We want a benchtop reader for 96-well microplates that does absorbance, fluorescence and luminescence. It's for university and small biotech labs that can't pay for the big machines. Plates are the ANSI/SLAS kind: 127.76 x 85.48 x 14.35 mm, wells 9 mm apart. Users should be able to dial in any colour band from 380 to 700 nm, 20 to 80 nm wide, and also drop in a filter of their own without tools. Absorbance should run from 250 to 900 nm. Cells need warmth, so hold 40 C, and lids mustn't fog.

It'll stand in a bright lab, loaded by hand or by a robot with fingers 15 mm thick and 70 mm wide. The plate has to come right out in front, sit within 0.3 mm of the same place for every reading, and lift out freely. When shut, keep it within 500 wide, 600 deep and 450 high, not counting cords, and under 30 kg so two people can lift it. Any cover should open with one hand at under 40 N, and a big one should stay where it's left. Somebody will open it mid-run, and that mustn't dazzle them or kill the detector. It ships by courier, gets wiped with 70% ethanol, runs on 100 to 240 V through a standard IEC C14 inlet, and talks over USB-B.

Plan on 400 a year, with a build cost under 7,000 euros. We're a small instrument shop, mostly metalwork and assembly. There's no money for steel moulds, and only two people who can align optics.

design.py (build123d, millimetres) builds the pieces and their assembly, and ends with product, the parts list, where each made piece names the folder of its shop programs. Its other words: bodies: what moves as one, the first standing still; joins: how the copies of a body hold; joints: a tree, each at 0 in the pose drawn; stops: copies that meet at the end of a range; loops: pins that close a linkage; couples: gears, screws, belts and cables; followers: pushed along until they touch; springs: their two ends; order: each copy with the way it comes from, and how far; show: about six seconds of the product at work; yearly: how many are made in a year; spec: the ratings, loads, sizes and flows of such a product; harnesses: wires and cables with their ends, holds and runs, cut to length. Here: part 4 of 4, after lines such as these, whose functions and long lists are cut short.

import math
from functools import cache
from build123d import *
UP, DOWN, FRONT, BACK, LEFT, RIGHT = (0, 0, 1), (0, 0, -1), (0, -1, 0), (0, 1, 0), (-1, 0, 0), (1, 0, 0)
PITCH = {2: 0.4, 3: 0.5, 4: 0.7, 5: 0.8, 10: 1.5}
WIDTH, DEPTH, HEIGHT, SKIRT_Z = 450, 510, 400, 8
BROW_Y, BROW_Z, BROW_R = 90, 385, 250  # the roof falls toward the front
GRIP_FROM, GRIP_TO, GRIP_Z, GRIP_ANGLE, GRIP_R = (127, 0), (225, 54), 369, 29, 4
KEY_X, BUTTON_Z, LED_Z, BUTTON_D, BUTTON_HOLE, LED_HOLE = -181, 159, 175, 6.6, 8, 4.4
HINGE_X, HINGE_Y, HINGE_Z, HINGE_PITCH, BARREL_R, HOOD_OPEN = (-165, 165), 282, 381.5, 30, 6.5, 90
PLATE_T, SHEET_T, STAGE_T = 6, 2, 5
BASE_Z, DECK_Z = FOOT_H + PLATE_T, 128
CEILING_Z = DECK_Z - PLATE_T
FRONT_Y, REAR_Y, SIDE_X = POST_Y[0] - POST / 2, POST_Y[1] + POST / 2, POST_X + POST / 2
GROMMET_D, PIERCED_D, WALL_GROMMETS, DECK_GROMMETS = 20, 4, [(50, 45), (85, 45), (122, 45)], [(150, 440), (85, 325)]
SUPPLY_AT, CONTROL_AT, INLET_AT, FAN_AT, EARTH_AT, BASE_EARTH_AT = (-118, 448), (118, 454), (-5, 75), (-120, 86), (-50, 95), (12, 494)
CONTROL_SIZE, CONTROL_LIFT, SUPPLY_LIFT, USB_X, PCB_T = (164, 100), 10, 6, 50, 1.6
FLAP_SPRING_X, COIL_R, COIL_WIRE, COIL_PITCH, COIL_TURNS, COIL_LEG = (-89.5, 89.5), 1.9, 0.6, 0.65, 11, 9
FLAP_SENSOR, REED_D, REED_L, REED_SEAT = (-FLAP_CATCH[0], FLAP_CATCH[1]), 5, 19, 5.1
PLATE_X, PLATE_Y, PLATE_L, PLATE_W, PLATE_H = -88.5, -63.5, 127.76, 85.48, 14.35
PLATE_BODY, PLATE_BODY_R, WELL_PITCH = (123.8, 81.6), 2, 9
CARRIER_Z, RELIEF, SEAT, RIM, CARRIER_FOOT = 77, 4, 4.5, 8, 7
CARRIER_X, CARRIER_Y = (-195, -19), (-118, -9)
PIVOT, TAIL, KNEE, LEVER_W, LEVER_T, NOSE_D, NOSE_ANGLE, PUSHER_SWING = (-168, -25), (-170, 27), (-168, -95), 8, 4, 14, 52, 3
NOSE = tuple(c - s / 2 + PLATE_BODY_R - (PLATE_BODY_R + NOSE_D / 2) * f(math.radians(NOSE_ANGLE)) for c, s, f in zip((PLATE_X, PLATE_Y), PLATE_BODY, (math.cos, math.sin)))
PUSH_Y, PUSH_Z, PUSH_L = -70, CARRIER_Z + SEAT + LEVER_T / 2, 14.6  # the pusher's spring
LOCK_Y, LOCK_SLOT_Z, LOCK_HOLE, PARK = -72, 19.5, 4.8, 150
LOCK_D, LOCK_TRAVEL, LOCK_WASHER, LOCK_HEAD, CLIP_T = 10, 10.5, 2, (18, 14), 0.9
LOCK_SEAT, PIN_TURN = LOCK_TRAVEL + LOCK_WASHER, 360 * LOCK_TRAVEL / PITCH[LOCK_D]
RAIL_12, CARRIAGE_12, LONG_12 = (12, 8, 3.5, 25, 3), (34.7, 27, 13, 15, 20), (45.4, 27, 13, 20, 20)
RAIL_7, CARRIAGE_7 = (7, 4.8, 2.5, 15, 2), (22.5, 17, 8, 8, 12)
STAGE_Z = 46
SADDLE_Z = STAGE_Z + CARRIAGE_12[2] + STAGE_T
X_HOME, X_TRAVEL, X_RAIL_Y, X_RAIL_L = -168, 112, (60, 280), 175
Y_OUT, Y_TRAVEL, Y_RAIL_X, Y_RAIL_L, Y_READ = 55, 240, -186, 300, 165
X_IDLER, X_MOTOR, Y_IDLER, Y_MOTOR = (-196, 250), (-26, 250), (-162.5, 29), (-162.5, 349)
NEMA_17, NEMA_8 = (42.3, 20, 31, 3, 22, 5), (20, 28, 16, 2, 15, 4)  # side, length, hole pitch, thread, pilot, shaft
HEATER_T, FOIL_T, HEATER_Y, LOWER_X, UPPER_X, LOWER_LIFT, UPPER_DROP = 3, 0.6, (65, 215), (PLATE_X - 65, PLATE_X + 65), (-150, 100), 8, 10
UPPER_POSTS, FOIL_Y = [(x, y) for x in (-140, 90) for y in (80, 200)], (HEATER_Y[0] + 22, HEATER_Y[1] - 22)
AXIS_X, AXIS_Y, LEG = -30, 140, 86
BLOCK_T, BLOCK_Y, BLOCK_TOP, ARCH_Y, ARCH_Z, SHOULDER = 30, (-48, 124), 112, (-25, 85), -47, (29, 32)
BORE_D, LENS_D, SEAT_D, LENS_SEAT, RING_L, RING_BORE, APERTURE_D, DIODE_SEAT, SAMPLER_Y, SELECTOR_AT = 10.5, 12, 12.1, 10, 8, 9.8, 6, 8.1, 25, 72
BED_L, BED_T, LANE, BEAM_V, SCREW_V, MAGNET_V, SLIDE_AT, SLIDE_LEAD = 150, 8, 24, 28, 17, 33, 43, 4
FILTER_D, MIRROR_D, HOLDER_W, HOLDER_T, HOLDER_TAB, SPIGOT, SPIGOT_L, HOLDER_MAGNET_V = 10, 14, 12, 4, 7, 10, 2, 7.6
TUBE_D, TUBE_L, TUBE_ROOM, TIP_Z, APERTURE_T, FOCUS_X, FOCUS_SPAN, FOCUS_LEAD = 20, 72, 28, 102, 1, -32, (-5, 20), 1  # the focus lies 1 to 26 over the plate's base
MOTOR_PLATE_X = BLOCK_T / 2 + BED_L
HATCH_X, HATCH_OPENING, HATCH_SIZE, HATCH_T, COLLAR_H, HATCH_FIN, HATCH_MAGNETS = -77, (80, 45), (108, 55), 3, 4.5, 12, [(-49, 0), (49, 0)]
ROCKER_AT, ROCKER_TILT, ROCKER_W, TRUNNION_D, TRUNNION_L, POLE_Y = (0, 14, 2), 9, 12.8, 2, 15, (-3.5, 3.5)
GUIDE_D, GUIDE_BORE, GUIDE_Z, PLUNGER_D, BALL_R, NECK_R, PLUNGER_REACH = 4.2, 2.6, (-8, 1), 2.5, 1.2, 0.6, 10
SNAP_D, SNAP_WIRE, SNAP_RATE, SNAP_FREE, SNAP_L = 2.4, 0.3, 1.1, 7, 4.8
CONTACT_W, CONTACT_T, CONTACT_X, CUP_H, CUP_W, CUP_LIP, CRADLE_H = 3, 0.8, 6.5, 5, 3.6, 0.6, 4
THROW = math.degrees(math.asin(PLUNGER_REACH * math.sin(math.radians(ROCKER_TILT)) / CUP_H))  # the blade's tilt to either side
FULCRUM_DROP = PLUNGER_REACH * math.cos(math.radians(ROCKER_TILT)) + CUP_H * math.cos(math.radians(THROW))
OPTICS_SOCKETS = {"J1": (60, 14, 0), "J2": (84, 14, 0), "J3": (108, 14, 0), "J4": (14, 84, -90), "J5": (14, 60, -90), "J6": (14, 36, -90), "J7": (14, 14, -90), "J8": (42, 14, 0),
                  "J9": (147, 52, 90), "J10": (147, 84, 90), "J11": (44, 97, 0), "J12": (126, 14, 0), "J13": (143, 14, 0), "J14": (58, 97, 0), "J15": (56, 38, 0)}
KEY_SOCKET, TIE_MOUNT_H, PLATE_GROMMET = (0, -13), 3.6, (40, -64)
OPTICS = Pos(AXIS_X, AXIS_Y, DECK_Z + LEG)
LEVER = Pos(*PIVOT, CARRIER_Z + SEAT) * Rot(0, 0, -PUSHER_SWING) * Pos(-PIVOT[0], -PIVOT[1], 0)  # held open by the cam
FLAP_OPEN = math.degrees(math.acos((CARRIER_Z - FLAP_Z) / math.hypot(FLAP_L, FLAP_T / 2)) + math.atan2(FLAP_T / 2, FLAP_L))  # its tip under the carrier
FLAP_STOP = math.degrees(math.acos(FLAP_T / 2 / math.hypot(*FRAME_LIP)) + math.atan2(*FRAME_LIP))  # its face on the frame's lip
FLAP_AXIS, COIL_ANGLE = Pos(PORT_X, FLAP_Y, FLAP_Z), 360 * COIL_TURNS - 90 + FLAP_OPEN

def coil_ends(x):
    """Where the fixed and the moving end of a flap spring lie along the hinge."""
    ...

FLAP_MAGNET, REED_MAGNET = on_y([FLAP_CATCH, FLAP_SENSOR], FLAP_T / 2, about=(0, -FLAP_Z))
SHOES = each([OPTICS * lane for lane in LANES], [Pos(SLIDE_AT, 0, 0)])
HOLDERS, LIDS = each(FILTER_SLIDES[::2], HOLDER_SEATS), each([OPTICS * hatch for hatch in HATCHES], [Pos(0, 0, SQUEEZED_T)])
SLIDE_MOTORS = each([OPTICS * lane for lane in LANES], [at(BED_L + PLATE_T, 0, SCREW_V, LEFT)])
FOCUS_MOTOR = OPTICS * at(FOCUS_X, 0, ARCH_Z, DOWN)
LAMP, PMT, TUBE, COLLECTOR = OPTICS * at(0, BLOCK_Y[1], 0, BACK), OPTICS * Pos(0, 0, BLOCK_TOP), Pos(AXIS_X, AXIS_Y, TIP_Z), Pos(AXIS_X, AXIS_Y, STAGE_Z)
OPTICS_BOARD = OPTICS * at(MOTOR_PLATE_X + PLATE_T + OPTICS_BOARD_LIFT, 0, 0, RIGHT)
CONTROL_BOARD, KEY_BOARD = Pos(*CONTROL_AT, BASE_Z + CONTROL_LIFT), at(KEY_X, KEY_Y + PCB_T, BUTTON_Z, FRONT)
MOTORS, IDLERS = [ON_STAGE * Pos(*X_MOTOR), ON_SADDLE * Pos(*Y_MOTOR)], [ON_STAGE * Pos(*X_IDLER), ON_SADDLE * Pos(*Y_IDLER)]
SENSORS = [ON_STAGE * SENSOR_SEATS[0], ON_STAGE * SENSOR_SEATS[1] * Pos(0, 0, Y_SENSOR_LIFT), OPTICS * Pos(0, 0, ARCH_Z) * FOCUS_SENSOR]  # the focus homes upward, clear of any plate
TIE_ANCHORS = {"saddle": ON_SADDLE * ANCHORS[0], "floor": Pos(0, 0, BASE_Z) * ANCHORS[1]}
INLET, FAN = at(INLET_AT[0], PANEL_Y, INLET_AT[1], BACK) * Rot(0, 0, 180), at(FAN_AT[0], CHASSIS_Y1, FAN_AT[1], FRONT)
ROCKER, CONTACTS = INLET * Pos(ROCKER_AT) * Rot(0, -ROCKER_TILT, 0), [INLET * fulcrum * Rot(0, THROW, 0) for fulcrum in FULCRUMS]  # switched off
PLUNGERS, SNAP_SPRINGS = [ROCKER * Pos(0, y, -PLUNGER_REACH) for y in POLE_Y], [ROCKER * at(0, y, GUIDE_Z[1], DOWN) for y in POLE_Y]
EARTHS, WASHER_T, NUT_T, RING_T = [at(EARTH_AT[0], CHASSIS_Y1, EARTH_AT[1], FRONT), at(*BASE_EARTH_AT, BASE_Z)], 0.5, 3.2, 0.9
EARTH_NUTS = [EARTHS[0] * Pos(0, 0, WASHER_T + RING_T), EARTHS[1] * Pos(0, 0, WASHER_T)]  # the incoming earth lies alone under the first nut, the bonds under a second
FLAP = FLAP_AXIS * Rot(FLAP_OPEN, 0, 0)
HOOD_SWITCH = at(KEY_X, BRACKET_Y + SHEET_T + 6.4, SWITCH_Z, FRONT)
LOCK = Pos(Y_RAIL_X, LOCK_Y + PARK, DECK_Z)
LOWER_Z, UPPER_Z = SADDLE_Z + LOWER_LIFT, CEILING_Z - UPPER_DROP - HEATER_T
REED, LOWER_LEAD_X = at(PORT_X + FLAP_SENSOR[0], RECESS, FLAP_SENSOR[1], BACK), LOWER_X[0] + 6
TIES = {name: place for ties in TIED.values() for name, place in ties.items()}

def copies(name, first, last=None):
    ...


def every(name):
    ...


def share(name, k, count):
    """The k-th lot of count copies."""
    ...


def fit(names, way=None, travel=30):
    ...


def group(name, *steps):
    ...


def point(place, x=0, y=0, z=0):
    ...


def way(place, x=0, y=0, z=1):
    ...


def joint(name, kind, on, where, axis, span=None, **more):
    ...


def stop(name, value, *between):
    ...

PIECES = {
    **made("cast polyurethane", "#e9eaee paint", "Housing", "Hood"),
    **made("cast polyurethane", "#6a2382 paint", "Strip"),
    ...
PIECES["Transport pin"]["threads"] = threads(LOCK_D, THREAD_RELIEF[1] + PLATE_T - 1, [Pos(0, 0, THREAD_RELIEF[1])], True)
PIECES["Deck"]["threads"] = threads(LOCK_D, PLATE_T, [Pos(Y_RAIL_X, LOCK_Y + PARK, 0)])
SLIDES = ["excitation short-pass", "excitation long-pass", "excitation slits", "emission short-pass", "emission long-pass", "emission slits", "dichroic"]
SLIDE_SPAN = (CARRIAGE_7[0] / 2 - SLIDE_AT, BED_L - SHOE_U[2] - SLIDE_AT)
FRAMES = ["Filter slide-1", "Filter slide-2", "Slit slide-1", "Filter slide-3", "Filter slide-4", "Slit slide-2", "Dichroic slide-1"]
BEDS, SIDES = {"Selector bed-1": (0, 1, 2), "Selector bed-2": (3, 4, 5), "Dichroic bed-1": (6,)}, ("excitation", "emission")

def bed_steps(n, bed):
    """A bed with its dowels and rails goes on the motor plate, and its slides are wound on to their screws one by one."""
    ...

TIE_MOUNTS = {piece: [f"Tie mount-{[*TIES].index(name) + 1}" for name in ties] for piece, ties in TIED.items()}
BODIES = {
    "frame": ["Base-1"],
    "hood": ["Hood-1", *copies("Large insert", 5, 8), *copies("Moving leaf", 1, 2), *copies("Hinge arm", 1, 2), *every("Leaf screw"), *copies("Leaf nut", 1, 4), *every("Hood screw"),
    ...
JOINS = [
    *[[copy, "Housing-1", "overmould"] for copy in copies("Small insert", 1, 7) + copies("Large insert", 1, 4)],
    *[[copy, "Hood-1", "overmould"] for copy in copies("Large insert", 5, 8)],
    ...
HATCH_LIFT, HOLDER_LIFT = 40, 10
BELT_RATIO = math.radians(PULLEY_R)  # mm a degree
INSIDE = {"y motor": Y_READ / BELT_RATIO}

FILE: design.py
JOINTS = [
    joint("x motor", "hinge", "frame", point(MOTORS[0]), UP, (0, X_TRAVEL / BELT_RATIO), after=INSIDE),
    joint("x idler", "hinge", "frame", point(IDLERS[0]), UP),
    joint("saddle", "slide", "frame", (X_HOME, X_RAIL_Y[0], STAGE_Z + RAIL_12[1]), RIGHT, (0, X_TRAVEL)),
    joint("y motor", "hinge", "saddle", point(MOTORS[1]), DOWN, (0, Y_TRAVEL / BELT_RATIO)),
    joint("y idler", "hinge", "saddle", point(IDLERS[1]), DOWN),
    joint("carrier", "slide", "saddle", (Y_RAIL_X, Y_OUT, SADDLE_Z + RAIL_12[1]), BACK, (0, Y_TRAVEL)),
    joint("pusher", "hinge", "carrier", point(LEVER, *PIVOT), UP, (0, PUSHER_SWING)),  # with no plate it swings 3.3 degrees further, to the wall of its bay
    joint("roller", "hinge", "pusher", point(LEVER, *NOSE, LEVER_T), UP),
    joint("plate", "slide", "carrier", (PLATE_X, PLATE_Y, CARRIER_Z + SEAT), UP, (0, 25), comes_out=True),
    joint("flap", "hinge", "frame", point(FLAP_AXIS), LEFT, (FLAP_OPEN - FLAP_STOP, FLAP_OPEN)),
    joint("hood", "hinge", "frame", (0, HINGE_Y, HINGE_Z), LEFT, (0, HOOD_OPEN), holds_by=["Moving leaf-1", "Fixed leaf-1"]),
    joint("hood switch", "slide", "frame", point(HOOD_SWITCH, -2.5, 8.1, 3.2), UP, (0, 0.8)),
    *[joint(name, "slide", "frame", point(shoe, z=RAIL_7[1]), RIGHT, SLIDE_SPAN) for name, shoe in zip(SLIDES, SHOES)],
    *[joint(f"{name} screw", "hinge", "frame", point(motor), LEFT, [360 * end / SLIDE_LEAD for end in SLIDE_SPAN]) for name, motor in zip(SLIDES, SLIDE_MOTORS)],
    *[joint(f"{side} hatch", "slide", "frame", point(lid), UP, (0, HATCH_LIFT), comes_out=True, holds_by="hand", after={"hood": HOOD_OPEN}) for side, lid in zip(SIDES, LIDS)],
    *[joint(f"filter {k + 1}", "slide", f"{SIDES[k // 4]} short-pass", point(holder), way(holder), (0, HOLDER_LIFT), comes_out=True,
            after={"hood": HOOD_OPEN, f"{SIDES[k // 4]} hatch": HATCH_LIFT, f"{SIDES[k // 4]} slits screw": 360 * SLIDE_SPAN[1] / SLIDE_LEAD}) for k, holder in enumerate(HOLDERS)],
    joint("focus", "slide", "frame", (AXIS_X, AXIS_Y, DECK_Z + LEG + ARCH_Z), UP, FOCUS_SPAN),
    joint("focus screw", "hinge", "frame", point(FOCUS_MOTOR), DOWN, [360 * end / FOCUS_LEAD for end in FOCUS_SPAN]),
    joint("transport pin", "screw", "frame", point(LOCK), DOWN, (0, PIN_TURN), pitch=PITCH[LOCK_D], after={"y motor": PARK / BELT_RATIO, "hood": HOOD_OPEN}),
    joint("button", "slide", "frame", (KEY_X, 0, BUTTON_Z), BACK, (0, 0.25)),
    joint("rocker", "hinge", "frame", point(ROCKER), way(ROCKER, 0, 1, 0), (0, 2 * ROCKER_TILT), holds_by=["Rocker plunger-1", "Contact blade-1"]),
    *[joint(f"rocker plunger {n}", "slide", "rocker", point(plunger, z=4), way(plunger), (0, PLUNGER_REACH + CUP_H - FULCRUM_DROP)) for n, plunger in enumerate(PLUNGERS, 1)],
    *[joint(f"contact blade {n}", "hinge", "frame", point(blade), way(blade, 0, -1, 0), (0, 2 * THROW)) for n, blade in enumerate(CONTACTS, 1)],
    joint("fan", "hinge", "frame", point(FAN), FRONT),
]

STOPS = [
    stop("saddle", 0, "X carriage-1", "Stop pin-1"), stop("saddle", X_TRAVEL, "X carriage-1", "Stop pin-2"),
    stop("carrier", 0, "Y carriage-1", "Stop pin-3"), stop("carrier", Y_TRAVEL, "Y carriage-1", "Stop pin-4"),
    stop("flap", FLAP_OPEN - FLAP_STOP, "Flap-1", "Port frame-1"), stop("flap", FLAP_OPEN, "Flap-1", "Seal-1"), stop("pusher", PUSHER_SWING, "Pusher nose-1", "Microplate-1"),
    stop("hood", 0, "Hood-1", "Strip-1"), stop("hood", HOOD_OPEN, "Hinge arm-1", "Housing-1"),
    *[stop(name, SLIDE_SPAN[0], f"Slide carriage-{k + 1}", "Optics block-1") for k, name in enumerate(SLIDES)],
    *[stop(name, SLIDE_SPAN[1], f"Shoe-{k + 1}", "Motor plate-1") for k, name in enumerate(SLIDES)],
    *[stop(f"{side} hatch", 0, f"Hatch magnet-{2 * n}", f"Shroud magnet-{2 * n}") for n, side in enumerate(SIDES, 1)],
    *[stop(f"filter {k + 1}", 0, f"Filter holder-{k + 1}", FRAMES[k // 4 * 3]) for k in range(8)],
    stop("focus", FOCUS_SPAN[0], "Focus arm-1", "Deck-1"), stop("focus", FOCUS_SPAN[1], "Focus arm-1", "Focus plate-1"),
    stop("transport pin", 0, "Pin clip-1", "Deck-1"), stop("transport pin", PIN_TURN, "Transport pin-1", "Pin washer-1"),
    *[stop("rocker", end, "Contact blade-1", "Mains inlet-1") for end in (0, 2 * ROCKER_TILT)],
]

COUPLES = [
    *[{"follows": slide, "drive": f"{axis} motor", "ratio": BELT_RATIO, "between": [f"Belt clamp-{n}", f"Pulley-{n}"], "belt": f"{axis.upper()} belt-1"} for n, axis, slide in ((1, "x", "saddle"), (2, "y", "carrier"))],
    *[{"follows": f"{axis} idler", "drive": f"{axis} motor", "between": [f"Idler-{n}", f"Pulley-{n}"], "belt": f"{axis.upper()} belt-1"} for n, axis in ((1, "x"), (2, "y"))],
    *[{"follows": name, "drive": f"{name} screw", "ratio": SLIDE_LEAD / 360, "starts": SLIDE_LEAD, "between": [f"Lead nut-{k + 1}", f"Lead screw-{k + 1}"]} for k, name in enumerate(SLIDES)],
    {"follows": "focus", "drive": "focus screw", "ratio": FOCUS_LEAD / 360, "between": ["Focus nut-1", "Focus screw-1"]},
]

FLAP_OUT = way(FLAP, z=-1)
ORDER = [
    group("carrier", fit("Carrier-1"), fit("Nose pad-1", FRONT), fit("Pusher-1", UP), fit("Pusher nose-1, Cam pin-1", UP), fit("Pivot pin-1, Pivot pin-2", UP), fit("Pusher spring-1", LEFT), fit("Spring screw-1", LEFT)),
    group("saddle", fit("Saddle-1"), fit("Tie anchor-1", DOWN), fit("Anchor screw-1", DOWN), fit(["Y rail-1", *copies("Lower spacer", 1, 4), *TIE_MOUNTS["Saddle-1"]], UP), fit(every("Rail screw")[14:], UP),
          fit("Stage motor-2, Motor shaft-2", DOWN), fit(share("Motor screw", 2, 4), UP), fit("Pulley-2", UP), fit("Pulley screw-2", RIGHT), fit("Idler hub-2, Idler-2", UP), fit("Idler screw-2", UP)),
    group("stage", fit("Stage plate-1"), fit("X rail-1, X rail-2", UP), fit(every("Rail screw")[:14], UP), fit("X carriage-1, X carriage-2", LEFT, 60), fit("Stop pin-1, Stop pin-2", DOWN),
          fit("Stage motor-1, Motor shaft-1", DOWN), fit(share("Motor screw", 1, 4), UP), fit("Pulley-1", UP), fit("Pulley screw-1", RIGHT), fit("Idler hub-1, Idler-1", UP), fit("Idler screw-1", UP),
          fit("Belt clamp-1", UP), {"put": ["X belt-1"], "in_place": "wound"},  # both belts are endless; each is laid on with its clamp, while the motor is slid in
          fit("Sensor standoff-1, Sensor standoff-2", UP), fit("Home sensor-1, Home sensor-2", UP), fit(copies("Sensor screw", 1, 4), UP),
          group("collector", fit("Collector-1"), fit("Lens-3", DOWN), fit("Lens ring-3", DOWN), fit("Lens-5", UP)), fit("@collector", UP), fit("Spectrometer-1", DOWN), fit(every("Collector screw"), UP)),
    fit("Base-1"), fit("Earth stud-2", DOWN), fit("Toothed washer-2", UP), fit("Earth nut-2", UP), fit("Earth lock nut-2", UP),  # the base's earth wire goes under this nut now, ahead of its other end
    fit(copies("Foot", 1, 4), DOWN), fit(every("Foot screw"), DOWN), fit(copies("Post", 1, 6), UP), fit(every("Base screw"), DOWN), fit("Foam tape-1, Tie anchor-2", UP, 120), fit("Anchor screw-2", UP),
    fit(copies("Stage standoff", 1, 4) + copies("Long standoff", 1, 5) + TIE_MOUNTS["Base-1"], UP), fit("@stage", UP, 120), fit(every("Stage screw"), UP),
    fit("@saddle", UP, 120), fit(every("Saddle screw") + every("X clamp screw"), UP), fit("Y carriage-1", FRONT, 60), fit("Stop pin-3, Stop pin-4", UP),
    group("lower heater", fit("Lower heating plate-1"), fit("Lower foil heater-1", DOWN)), fit("@lower heater", UP), fit(share("Heater screw", 1, 4), UP),
    fit("Belt clamp-2", UP), {"put": ["Y belt-1"], "in_place": "wound"}, fit("@carrier", UP, 60), fit(every("Carrier screw") + every("Clamp screw"), UP),
    group("port", fit("Port frame-1"), fit("Catch magnet-5", FRONT), fit("Flap sensor-1", BACK), fit("Seal-1", FRONT),
          group("flap", fit("Flap-1"), fit("Catch magnet-6, Sensor magnet-1", way(FLAP * FLAP_MAGNET)), fit("Flap spring-1, Flap spring-2", FLAP_OUT)), fit("@flap", FRONT), fit("Flap pin-1", LEFT), fit("Flap pin-2", RIGHT),
          fit("Chamber wall-1", BACK), fit(every("Port screw") + TIE_MOUNTS["Chamber wall-1"], BACK)),
    fit("@port", FRONT, 520), fit(copies("Wall screw", 1, 4), FRONT), fit(copies("Wall screw", 5, 6), LEFT), fit(copies("Wall screw", 7, 8), RIGHT),
    group("rear wall", fit("Rear wall-1"), fit(copies("Wall grommet", 1, 3), BACK)), fit("@rear wall", UP, 120), fit(copies("Wall screw", 9, 12), BACK),
    fit(copies("Supply spacer", 1, 4), UP), fit("Power supply-1", UP, 120), fit(every("Supply screw"), DOWN), fit("Control board-1", UP, 120), fit(copies("Board screw", 1, 5), UP),
    group("rear panel", fit("Rear panel-1"), fit("Earth stud-1", BACK), fit("Toothed washer-1", FRONT),
          fit(["Mains inlet-1", *BODIES["rocker"], *copies("Rocker plunger", 1, 2), *copies("Contact blade", 1, 2)], BACK, 40), fit("Fan-1, Fan rotor-1", FRONT), fit(TIE_MOUNTS["Rear panel-1"], FRONT),
          fit(every("Inlet screw") + every("Fan screw"), BACK), fit(copies("Nut", 1, 6), FRONT)),
    fit("@rear panel", BACK, 60), fit(copies("Panel screw", 1, 4), BACK), fit("Earth nut-1", FRONT), fit("Earth lock nut-1", FRONT),
    group("drive", fit("Motor plate-1"), fit(["Plate grommet-1", TIE_MOUNTS["Motor plate-1"][0]], RIGHT), fit(TIE_MOUNTS["Motor plate-1"][1:], LEFT),
          *[fit(f"Slide motor-{n}, Lead screw-{n}", RIGHT, 150) for n in range(1, 8)], fit(every("Slide motor screw"), LEFT), *[step for n, bed in enumerate(BEDS, 1) for step in bed_steps(n, bed)],
          *[step for n, holder in enumerate(HOLDERS, 1)
            for step in (group(f"filter {n}", fit(f"Filter holder-{n}"), fit(f"Fixed filter-{n}", way(holder)), fit(f"Holder magnet-{n}", way(holder, z=-1))),
                         {"put": [f"@filter {n}"], "path": [way(holder, z=SPIGOT_L + 1), way(holder, 0, -30, 0)]})],
          group("sleeve", fit("Drive sleeve-1"), fit("Sleeve gasket-1", LEFT), fit("Sleeve gasket-2", RIGHT), fit(TIE_MOUNTS["Drive sleeve-1"], UP)), fit("@sleeve", LEFT, 280)),
    group("optics", fit("Optics block-1"), fit("Beam sampler-1", RIGHT), group("reference", fit("Reference diode-1"), fit("Attenuator-1", UP)), fit("@reference", DOWN, 15),
          fit("Lens-1", BACK), fit("Lens ring-1", BACK), fit("Lens-2", UP), fit("Lens ring-2", UP), fit("@drive", RIGHT, 150), fit(every("Long bed screw"), LEFT, 45),
          group("shroud", fit("Slide shroud-1"), fit("Shroud gasket-1", RIGHT), fit(copies("Shroud magnet", 1, 4), UP)), fit("@shroud", LEFT, 100), fit(every("Shroud screw"), LEFT),
          *[step for n in (1, 2) for step in (group(f"hatch {n}", fit(f"Hatch-{n}"), fit([f"Hatch gasket-{n}", *share("Hatch magnet", n, 2)], DOWN)), fit(f"@hatch {n}", UP))],
          group("focus drive", fit("Focus plate-1"), fit("Focus bush-1", UP), fit("Focus motor-1, Focus screw-1", UP), fit("Home sensor-3", DOWN), fit(every("Focus motor screw") + copies("Sensor screw", 5, 6), DOWN)),
          fit("@focus drive", DOWN), fit(every("Focus plate screw"), DOWN), group("focus arm", fit("Focus arm-1"), fit("Focus nut-1", UP)), fit("@focus arm", DOWN),
          group("objective", fit("Focus tube-1"), fit("Lens-4", DOWN), fit("Aperture-1", DOWN)), fit("@objective", DOWN, 85), fit("Tube screw-1", RIGHT),
          fit(copies("Short standoff", 1, 5), RIGHT), fit("Optics board-1", RIGHT, 40), fit(copies("Board screw", 6, 10), RIGHT),
          fit("Flash lamp-1", BACK), fit(copies("Module screw", 1, 2), BACK), fit("Photomultiplier-1", UP), fit(copies("Module screw", 3, 4), UP)),
    group("keys", fit("Key bracket-1"), fit(copies("Short standoff", 6, 7), FRONT), fit(copies("Nut", 7, 8), BACK),
          fit("Hood switch-1, Switch plunger-1", BACK), fit(every("Switch screw"), BACK), fit(copies("Switch nut", 1, 2), FRONT),
          group("key board", fit("Key board-1"), fit("Eject switch-1, Switch stem-1", FRONT), fit("Status lamp-1", FRONT), fit("Button-1, Key gasket-1", FRONT)), fit("@key board", FRONT), fit(copies("Board screw", 11, 12), FRONT)),
    group("deck", fit("Deck-1"), fit([*copies("Deck grommet", 1, 2), *share("Dowel", 7, 2), "Focus bush-2", "Pin washer-1", *TIE_MOUNTS["Deck-1"][:-1]], UP), fit(["Foam tape-2", TIE_MOUNTS["Deck-1"][-1]], DOWN),
          fit("Transport pin-1", UP), fit("Pin clip-1", LEFT), fit("@optics", UP, 40), fit(every("Block screw") + every("Motor plate screw"), DOWN),
          fit("@keys", UP), group("cam", fit("Cam-1"), fit(copies("Small insert", 8, 9), UP)), fit("@cam", DOWN), fit(every("Cam screw"), UP), fit(copies("Upper spacer", 1, 4), DOWN),
          group("upper heater", fit("Upper heating plate-1"), fit("Upper foil heater-1", UP)), fit("@upper heater", DOWN), fit(share("Heater screw", 2, 4), DOWN)),
    fit("@deck", UP, 310), fit("Toothed washer-3", UP), fit(every("Post screw"), UP),
    group("cabinet", fit("Housing-1"), fit(copies("Small insert", 1, 3) + copies("Large insert", 1, 4), DOWN), fit(copies("Small insert", 4, 7), BACK),  # all inserts are cast in
          fit(["Strip-1", *copies("Catch magnet", 1, 2)], UP),
          *[step for n in (1, 2) for step in (group(f"hinge {n}", fit(f"Fixed leaf-{n}, Moving leaf-{n}"), fit(f"Hinge arm-{n}", FRONT), fit(share("Leaf screw", n, 2), BACK),
                                                     fit(share("Leaf nut", n, 2), FRONT)), fit(f"@hinge {n}", DOWN, 60))],
          fit(every("Hinge screw"), DOWN), group("hood", fit("Hood-1"), fit(copies("Large insert", 5, 8) + copies("Catch magnet", 3, 4), DOWN)), fit("@hood", UP, 220), fit(every("Hood screw"), DOWN)),
    fit("@cabinet", FRONT, 640), fit(copies("Wide washer", 1, 7), DOWN), fit(every("Lug screw"), DOWN), fit(copies("Wide washer", 8, 11), BACK), fit(copies("Panel screw", 5, 8), BACK), fit("Microplate-1", UP),
]


# Wiring
def plug(board, ref, **more):
    return {"board": f"{board} board-1", "ref": ref, "keyed": "label", **more}


def end(copy, by, where, out, **more):
    return {"on": copy, "by": by, "at": where, "out": out, **more}


def tie(name, d):
    place, mount = (TIES[name], f"Tie mount-{[*TIES].index(name) + 1}") if name in TIES else (TIE_ANCHORS[name], f"Tie anchor-{[*TIE_ANCHORS].index(name) + 1}")
    return {"tie": mount, "at": point(place, z=TIE_MOUNT_H + d / 2), "along": way(place, 1, 0, 0), "row": way(place, 0, 1, 0)}


def through_wall(n):
    """A bundle sealed with black silicone in a grommet of the rear wall."""
    x, z = WALL_GROMMETS[n - 1]
    return {"wall": {"by": "glue", "on": f"Wall grommet-{n}", "at": (x, REAR_Y + SHEET_T / 2, z), "along": BACK}}


def harness(name, after, ends, runs, wires, bundles={}, holds={}, **more):
    """bundles: the diameter of the bundle in each tie."""
    return {"name": name, "after": after, "ends": ends, "holds": {**{name: tie(name, d) for name, d in bundles.items()}, **holds}, "runs": runs, "wires": wires, **more}


def cores(a, b, size, nets, amps=0.05, first=1):
    colours = {"+24": "red", "+5V": "orange", "GND": "black"}
    return [[net, f"{a}.{first + k}", f"{b}.{k + 1}", f"{size} {colours.get(net[:3], ('yellow', 'green', 'blue', 'white', 'grey')[k])}", amps] for k, net in enumerate(nets)]


def coax(a, b, net):
    return [{"kind": "coax RG178", "d": 1.8, "from": a, "to": b, "cores": [[net, "1", "1", "white", 0.001], ["GND", "2", "2", "black", 0.001]]}]


def coils(a, b, motor, size, amps):
    return cores(a, b, size, [f"{motor}_{coil}" for coil in ("A1", "A2", "B2", "B1")], amps)


def twisted(*via):
    return {"via": via, "cover": "twisted"}


def supply_terminal(y, **more):
    return end("Power supply-1", "ferrule", (SUPPLY_AT[0] + 79.5, SUPPLY_AT[1] + y, BASE_Z + SUPPLY_LIFT + 12), RIGHT, row=BACK, pitch=9.5, **more)


def earth_ring(z, out, stud=1):
    """z counts from the underside of the stud's first nut."""
    return end(f"Earth stud-{stud}", "ring M4", point(EARTH_NUTS[stud - 1], z=z), out, row=way(EARTHS[stud - 1]))


def slide_lead(k):
    lead, socket = point(SLIDE_MOTORS[k], z=-NEMA_8[1]), point(OPTICS_BOARD, *OPTICS_SOCKETS[f"J{k + 1}"][:2])
    bow = (lead[0] + 12, round((lead[1] + socket[1]) / 2, 1), round((lead[2] + socket[2]) / 2, 1))
    return harness(f"{SLIDES[k].capitalize()} motor", "@deck", {"board": plug("Optics", f"J{k + 1}"), "motor": end(f"Slide motor-{k + 1}", "lead", lead, RIGHT, row=UP if 2 < k else BACK)},
                   [["board", 60, bow, "motor"]], coils("board", "motor", f"M{k + 1}", "AWG28", 0.2))


THROUGH_PLATE = point(OPTICS, MOTOR_PLATE_X + PLATE_T / 2, *PLATE_GROMMET)
EARTH = "0.75 mm2 green-yellow"
HARNESSES = [
    harness("Mains", "@rear panel", {"inlet": end("Mains inlet-1", "spade 4.8", point(INLET, 0, -15.5, -25), FRONT, row=RIGHT, pitch=14), "supply": supply_terminal(-24)},
            [["inlet", 80, (-5, 440, 50), "supply"]], [["L", "inlet.1", "supply.1", "0.75 mm2 brown", 1.5], ["N", "inlet.2", "supply.2", "0.75 mm2 blue", 1.5]]),
    harness("Earth", "@rear panel", {"inlet": end("Mains inlet-1", "spade 4.8", point(INLET, 0, -11.5, -25), FRONT), "stud": earth_ring(-RING_T, RIGHT)},
            [["inlet", 85, (-18, 460, 78), (-28, 485, 93), "stud"]], [["PE", "inlet.1", "stud.1", EARTH]]),
    harness("Supply earth", "Earth nut-1", {"stud": earth_ring(NUT_T, DOWN), "supply": supply_terminal(-9.5)}, [["stud", 100, (-42, 478, 62), (-20, 448, 44), "supply"]], [["PE", "stud.1", "supply.1", EARTH]]),
    harness("Base earth", "Earth nut-1", {"stud": earth_ring(NUT_T + RING_T, (0.6, 0, -0.8)), "base": earth_ring(NUT_T, LEFT, 2)}, [["stud", 105, (-30, 498, 60), (-24, 495, 30), "base"]], [["PE", "stud.1", "base.1", EARTH]]),
    harness("Low voltage", "@rear panel", {"board": plug("Control", "J1"), "supply": supply_terminal(24)}, [twisted("board", 100, (32, 480, 50), (10, 474, 37), "supply")], cores("board", "supply", "AWG18", ["+24V", "GND"], 4.2)),
    harness("Fan", "@rear panel", {"board": plug("Control", "J3"), "fan": end("Fan-1", "lead", point(FAN, 30, 22, 7), RIGHT, row=UP)},
            [twisted("fan", 104, "fan lead", 115, (48, 475, 85), "board")], cores("board", "fan", "AWG26", ["+24V_AUX", "FAN_LOW"], 0.1), {"fan lead": 2}),
    harness("X motor", "Control board-1", {"board": plug("Control", "J4"), "motor": end("Stage motor-1", "lead", point(MOTORS[0], NEMA_17[0] / 2, 0, -20), RIGHT, row=BACK)},
            [twisted("motor", 120, (65, 252, 23), "motor lead", 114, (85, 325, 30), "wall", 55, (85, 420, 52), "board")], coils("board", "motor", "X", "AWG26", 0.7), {"motor lead": 2.6}, through_wall(2)),

    harness("Saddle", "Control board-1",
            {"y": plug("Control", "J5"), "lower": plug("Control", "J8"), "motor": end("Stage motor-2", "lead", point(MOTORS[1], NEMA_17[0] / 2, 0, -10.5), RIGHT, row=BACK),
             "lower foil": end("Lower foil heater-1", "lead", (LOWER_LEAD_X + 4, FOIL_Y[1], LOWER_Z - FOIL_T), BACK, row=RIGHT)},
            [["motor", 28, "saddle"], ["lower foil", 87, (LOWER_LEAD_X + 8, 235, 70), "foil", 95, (-135, 305, 67), (-132, 325, 55), (-130, 343, 53), "saddle"],
             {"via": ["saddle", 135, (-60, Y_MOTOR[1], 54), (-28, Y_MOTOR[1], 38), "floor"], "cover": "braid"}, ["floor", 65, (-80, 360, 22), "loop", 122, (10, 372, 22), (42, 372, 32), "wall"], ["wall", 56, (60, 420, 52), "y"], ["wall", 52, (50, 420, 52), "lower"]],
            coils("y", "motor", "Y", "AWG26 flex", 0.7) + cores("lower", "lower foil", "AWG26 PTFE flex", ["+24V_LOWER", "LOWER_LOW", "LOWER_NTC", "GND"], 0.85),
            {"foil": 2.2, "saddle": 3.8, "floor": 3.8, "loop": 3.2}, through_wall(1)),
    harness("Sensors", "Control board-1",
            {"x": plug("Control", "J6"), "y": plug("Control", "J7"), "ccd": plug("Control", "J10"), "flap": plug("Control", "J12"), "x sensor": end("Home sensor-1", "lead", point(SENSORS[0], 8, 4, 4), BACK, row=RIGHT),
             "y sensor": end("Home sensor-2", "lead", point(SENSORS[1], 12, 0, 4), BACK, row=RIGHT), "spectrometer": end("Spectrometer-1", "lead", point(COLLECTOR, 55, 0, -18), RIGHT, row=BACK),
             "reed": end("Flap sensor-1", "lead", point(REED, z=REED_L), BACK, row=UP)},
            [["x sensor", 74, (-174, 316, 42), (-162, 318, 25), "sensors 1"], ["y sensor", 125, (-207, 317, 55), (-190, 318, 24), "sensors 1"], ["sensors 1", 144, "sensors 2", 138, (110, 322, 21), "signals"],
             twisted("reed", 105, (0, 36, 105), (45, 22, 105), "door", 140, (115, 25, 80), (122, 40, 28), "door 2", 144, "video"), twisted("spectrometer", 146, (105, 158, 23), "video"),
             ["video", 146, "signals", 50, "wall"], ["wall", 58, "x"], ["wall", 53, "y"], ["wall", 51, "ccd"], ["wall", 56, "flap"]],
            cores("x", "x sensor", "AWG28", ["+24V_AUX", "GND", "X_HOME"]) + cores("y", "y sensor", "AWG28", ["+24V_AUX", "GND", "Y_HOME"])
            + cores("ccd", "spectrometer", "AWG28", ["+5V", "GND", "CCD_TX", "CCD_RX", "START"], 0.1) + cores("flap", "reed", "AWG28", ["REED", "GND"], 0.01),
            {"sensors 1": 2.4, "sensors 2": 2.4, "door": 1.6, "door 2": 1.6, "video": 2.6, "signals": 3.5}, through_wall(3)),
    harness("Link", "@deck",  # its two plugs in the rear bay are all that ties the deck to the base
            {"control": plug("Control", "J11"), "upper": plug("Control", "J9"), "optics": plug("Optics", "J9"),
             "upper foil": end("Upper foil heater-1", "lead", (75, FOIL_Y[1], UPPER_Z + HEATER_T + FOIL_T), BACK, row=RIGHT)},
            [["control", 60, "fork"], ["upper", 60, "fork"], ["fork", 110, (*DECK_GROMMETS[0], CEILING_Z), (150, 428, 142), "link"],
             twisted("link", 136, (148, 300, 142), "link 2", 105, (172, 296, 226), (176, 290, 256), "optics"),
             ["upper foil", 60, "heater", 90, (85, 314, 111), "deck", 106, (95, 332, 141), (138, 354, 133), "link"]],
            cores("control", "optics", "AWG24", ["+24V_LINK>+24V", "GND", "DOWN", "UP", "DOOR"], 1) + cores("upper", "upper foil", "AWG26 PTFE", ["+24V_UPPER", "UPPER_LOW", "UPPER_NTC", "GND"], 1.5),
            {"link": 4, "link 2": 3.6, "heater": 2.2},
            {"fork": {"at": (*DECK_GROMMETS[0], 90), "along": UP}, "deck": {"by": "glue", "on": "Deck grommet-2", "at": (*DECK_GROMMETS[1], DECK_Z - PLATE_T / 2), "along": UP}}),
    *map(slide_lead, range(7)),
    harness("Focus", "@deck", {"board": plug("Optics", "J8"), "home": plug("Optics", "J15"), "motor": end("Focus motor-1", "lead", point(FOCUS_MOTOR, 0, -10, -22), BACK, row=RIGHT),
                               "sensor": end("Home sensor-3", "lead", point(SENSORS[2], 12, 0, 4), BACK, row=RIGHT)},
            [twisted("motor", 135, (-62, 178, 165), (-45, 190, 136), "focus"), ["sensor", 70, (-5, 182, 150), "focus"],
             ["focus", 90, "focus 2", 115, (THROUGH_PLATE[0], THROUGH_PLATE[1] + 2, THROUGH_PLATE[2]), (168, 180, 165), "fork"], ["fork", 39, "board"], ["fork", 75, (178, 186, 240), "home"]],
            coils("board", "motor", "M8", "AWG28", 0.2) + cores("home", "sensor", "AWG28", ["+24V_AUX", "GND", "FOCUS_HOME"]), {"focus": 2.6, "focus 2": 2.6}, {"fork": {"at": (175, 178, 200), "along": UP}}),
    harness("Reference diode", "@deck", {"board": plug("Optics", "J12", by="SMA"), "diode": end("Reference diode-1", "lead", point(OPTICS, 0, SAMPLER_Y, ARCH_Z), DOWN, row=BACK)},
            [["diode", 145, (-10, 168, 135), "reference", 145, (THROUGH_PLATE[0], THROUGH_PLATE[1] - 3, THROUGH_PLATE[2] - 3), (168, 190, 135), "reference 2", 145, (182, 268, 165), (190, 266, 210), "board"]],
            [], {"reference": 1.8, "reference 2": 1.8}, cables=coax("board", "diode", "REF")),
    harness("Flash lamp", "@deck", {"board": plug("Optics", "J10"), "module": end("Flash lamp-1", "lead", point(LAMP, 22, 0, 26), RIGHT, row=UP)},
            [twisted("module", 134, (14, 290, 200), (26, 290, 145), "lamp 1", 142, (122, 290, 150), "lamp 2", 125, (132, 304, 279), (165, 303, 295), "board")], cores("board", "module", "AWG24", ["SAFE", "GND", "FLASH"], 0.3), {"lamp 1": 3, "lamp 2": 3}),
    harness("Photomultiplier", "@deck", {"board": plug("Optics", "J11"), "signal": plug("Optics", "J14", by="SMA"), "tube": end("Photomultiplier-1", "lead", point(PMT, 75, -5, 8), RIGHT, row=BACK),
                                         "anode": end("Photomultiplier-1", "lead", point(PMT, 75, 6, 8), RIGHT, row=BACK)},
            [twisted("tube", 70, "detector", 95, (140, 160, 324), (166, 180, 322), "board"), ["anode", 65, "detector", 145, (140, 168, 324), (185, 190, 326), "signal"]],
            cores("board", "tube", "AWG26", ["+5V_PMT", "GND", "GAIN"], 0.02), {"detector": 3}, cables=coax("signal", "anode", "PMT")),
    harness("Keys", "@deck", {"board": plug("Optics", "J13"), "keys": plug("Key", "J1"), "switch": end("Hood switch-1", "solder", point(HOOD_SWITCH, -3.6, -9.3, 3.2), DOWN, row=RIGHT, pitch=8.8)},
            [["keys", 65, (-178, 46, 140), "keys 1"], twisted("switch", 100, (-182, 40, 165), (-172, 55, 140), "keys 1"),
             ["keys 1", 145, "keys 2", 145, "keys 3", 115, (182, 70, 133), "keys 4", 125, "keys 5", 141, (196, 280, 165), (180, 283, 221), "board"]],
            cores("board", "keys", "AWG26", ["LAMP", "KEY", "GND"], 0.01) + cores("board", "switch", "AWG26", ["DOOR", "SAFE"], 0.3, first=4), {f"keys {n}": 2.6 for n in range(1, 6)}),
]


def act(name, joint, start, stop, grip, where, by, curve):
    return {"act": name, "joint": joint, "from": start, "to": stop, "grip": grip, "at": where, "hold": "Base-1", "by": by, "curve": curve, "source": "worked"}


HOOD_LOAD = [[f"Moving leaf-{n}", f"Fixed leaf-{n}"] for n in (1, 2)] + copies("Catch magnet", 1, 4)
PIN_LOAD = [["Transport pin-1", "Deck-1"], ["Pin clip-1", "Deck-1"], ["Transport pin-1", "Pin washer-1"]]  # it runs free, and the hand sets how tight it sits at either end
ROCKER_LOAD = copies("Rocker spring", 1, 2) + [[f"Rocker plunger-{n}", f"Contact blade-{n}"] for n in (1, 2)]
PLATE_GRIP, HOOD_GRIP = (PLATE_X, PLATE_Y - PLATE_BODY[1] / 2, CARRIER_Z + SEAT + 9), (212, 9, GRIP_Z)
ACTS = [
    act("switch on", "rocker", 0, 2 * ROCKER_TILT, "Mains rocker-1", point(ROCKER, 7.5, 0, 3), ROCKER_LOAD, [[0, 3.4], [4.5, 1.9], [9, 0.4], [13.5, -1.2], [17.8, -2.7], [18, 3]]),
    act("key press", "button", 0, 0.25, "Button-1", point(KEY_BOARD, z=PCB_T + 10), ["the bought switch's dome"], [[0, 0.5], [0.15, 2.5], [0.22, 1.3], [0.25, 3]]),
    act("plate in nest", "plate", 25, 0, "Microplate-1", PLATE_GRIP, [["Microplate-1", "Carrier-1"]], [[25, -0.45], [0.2, -0.45], [0, 1]]),
    act("lift", "plate", 0, 25, "Microplate-1", PLATE_GRIP, [["Microplate-1", "Carrier-1"]], [[0, 0.45], [25, 0.45]]),
    act("open the hood", "hood", 0, HOOD_OPEN, "Hood-1", HOOD_GRIP, HOOD_LOAD, [[0, 28], [1, 21], [30, 20], [60, 17], [HOOD_OPEN, 14]]),
    act("lift a hatch", "emission hatch", 0, HATCH_LIFT, "Hatch-2", point(LIDS[1], 0, -2, HATCH_T + HATCH_FIN / 2), share("Hatch magnet", 2, 2) + share("Shroud magnet", 2, 2), [[0, 12], [1, 8], [3, 3], [8, 0.6], [HATCH_LIFT, 0.3]]),
    act("take out a filter", "filter 5", 0, HOLDER_LIFT, "Filter holder-5", point(HOLDERS[4], 1.5, HOLDER_MAGNET_V, HOLDER_T + HOLDER_TAB / 2), ["Holder magnet-5", "Seat magnet-5"], [[0, 2.5], [1, 0.8], [3, 0.2], [HOLDER_LIFT, 0.03]]),
    act("set the transport pin", "transport pin", 0, PIN_TURN, "Transport pin-1", point(LOCK, z=LOCK_SEAT + LOCK_HEAD[1] / 2), PIN_LOAD, [[0, 250], [10, 1], [PIN_TURN - 10, 1], [PIN_TURN, 250]]),
    act("shut the hood", "hood", HOOD_OPEN, 0, "Hood-1", (0, BROW_Y / 3, BROW_Z + (HEIGHT - BROW_Z) / 3), HOOD_LOAD, [[HOOD_OPEN, 11], [60, 7], [30, 4], [1, 3], [0, -5]]),
]

product = {
    "name": "Multimode microplate reader",
    "yearly": 400,
    "pieces": PIECES, "bodies": BODIES, "joins": JOINS, "joints": JOINTS, "stops": STOPS, "couples": COUPLES, "order": ORDER, "harnesses": HARNESSES,
    "followers": [{"joint": "flap", "between": ["Flap-1", "Carrier-1", "Nose pad-1"], "toward": 1}, {"joint": "pusher", "between": ["Cam pin-1", "Cam-1"], "toward": 1},
                  {"joint": "hood switch", "between": ["Switch plunger-1", "Hood-1"], "toward": 1}],
    "loops": [{"between": [f"rocker plunger {n}", f"contact blade {n}"], "at": point(plunger), "axis": way(plunger, 0, 1, 0)} for n, plunger in enumerate(PLUNGERS, 1)],
    "springs": [{"copy": "Pusher spring-1", "from": ["carrier", (CARRIER_X[0] + 8, PUSH_Y, PUSH_Z)], "to": ["pusher", (CARRIER_X[0] + 8 + PUSH_L, PUSH_Y, PUSH_Z)]},
                *[{"copy": f"Flap spring-{n}", "from": ["frame", point(FLAP_AXIS, coil_ends(x)[0], COIL_LEG, COIL_R)],
                   "to": ["flap", point(FLAP, coil_ends(x)[1], COIL_R, COIL_LEG)]} for n, x in enumerate(FLAP_SPRING_X, 1)],
                *[{"copy": f"Rocker spring-{n}", "from": ["rocker", point(seat)], "to": [f"rocker plunger {n}", point(seat, z=SNAP_L)]} for n, seat in enumerate(SNAP_SPRINGS, 1)]],
    "show": [{"move": {"button": 0.25}, "light": True, "seconds": 0.3}, {"move": {"button": 0, "y motor": 200 / BELT_RATIO}, "seconds": 1.6},
             {"move": {"hood": HOOD_OPEN, "x motor": 60 / BELT_RATIO}, "seconds": 1},
             {"move": {**{f"{name} screw": 3000 for name in SLIDES}, "focus screw": 3600, "x motor": 0, "fan": 1440}, "seconds": 1.2},
             {"move": {"hood": 0}, "seconds": 0.8}, {"move": {"y motor": 0}, "seconds": 1.6}],
    "spec": {"size": [WIDTH, None, HEIGHT], "volts": 230, "watts": 150, "range_c": [18, 45], "wetted": ["Microplate-1"], "meets": ["water", "ethanol"],
             "mates": [["Carrier-1", "SBS nest"], ["Microplate-1", "SBS plate"], ["Microplate-1", "wells 96"]], "hot": {"Lower foil heater-1": 50, "Upper foil heater-1": 50},
             "work": [{"drive": "y motor", "by": "motor", "out": "carrier", "travel": Y_TRAVEL, "newtons": 10, "rated": 140},
                      {"drive": "x motor", "by": "motor", "out": "saddle", "travel": X_TRAVEL, "newtons": 8, "rated": 140}],
             "acts": ACTS},
}
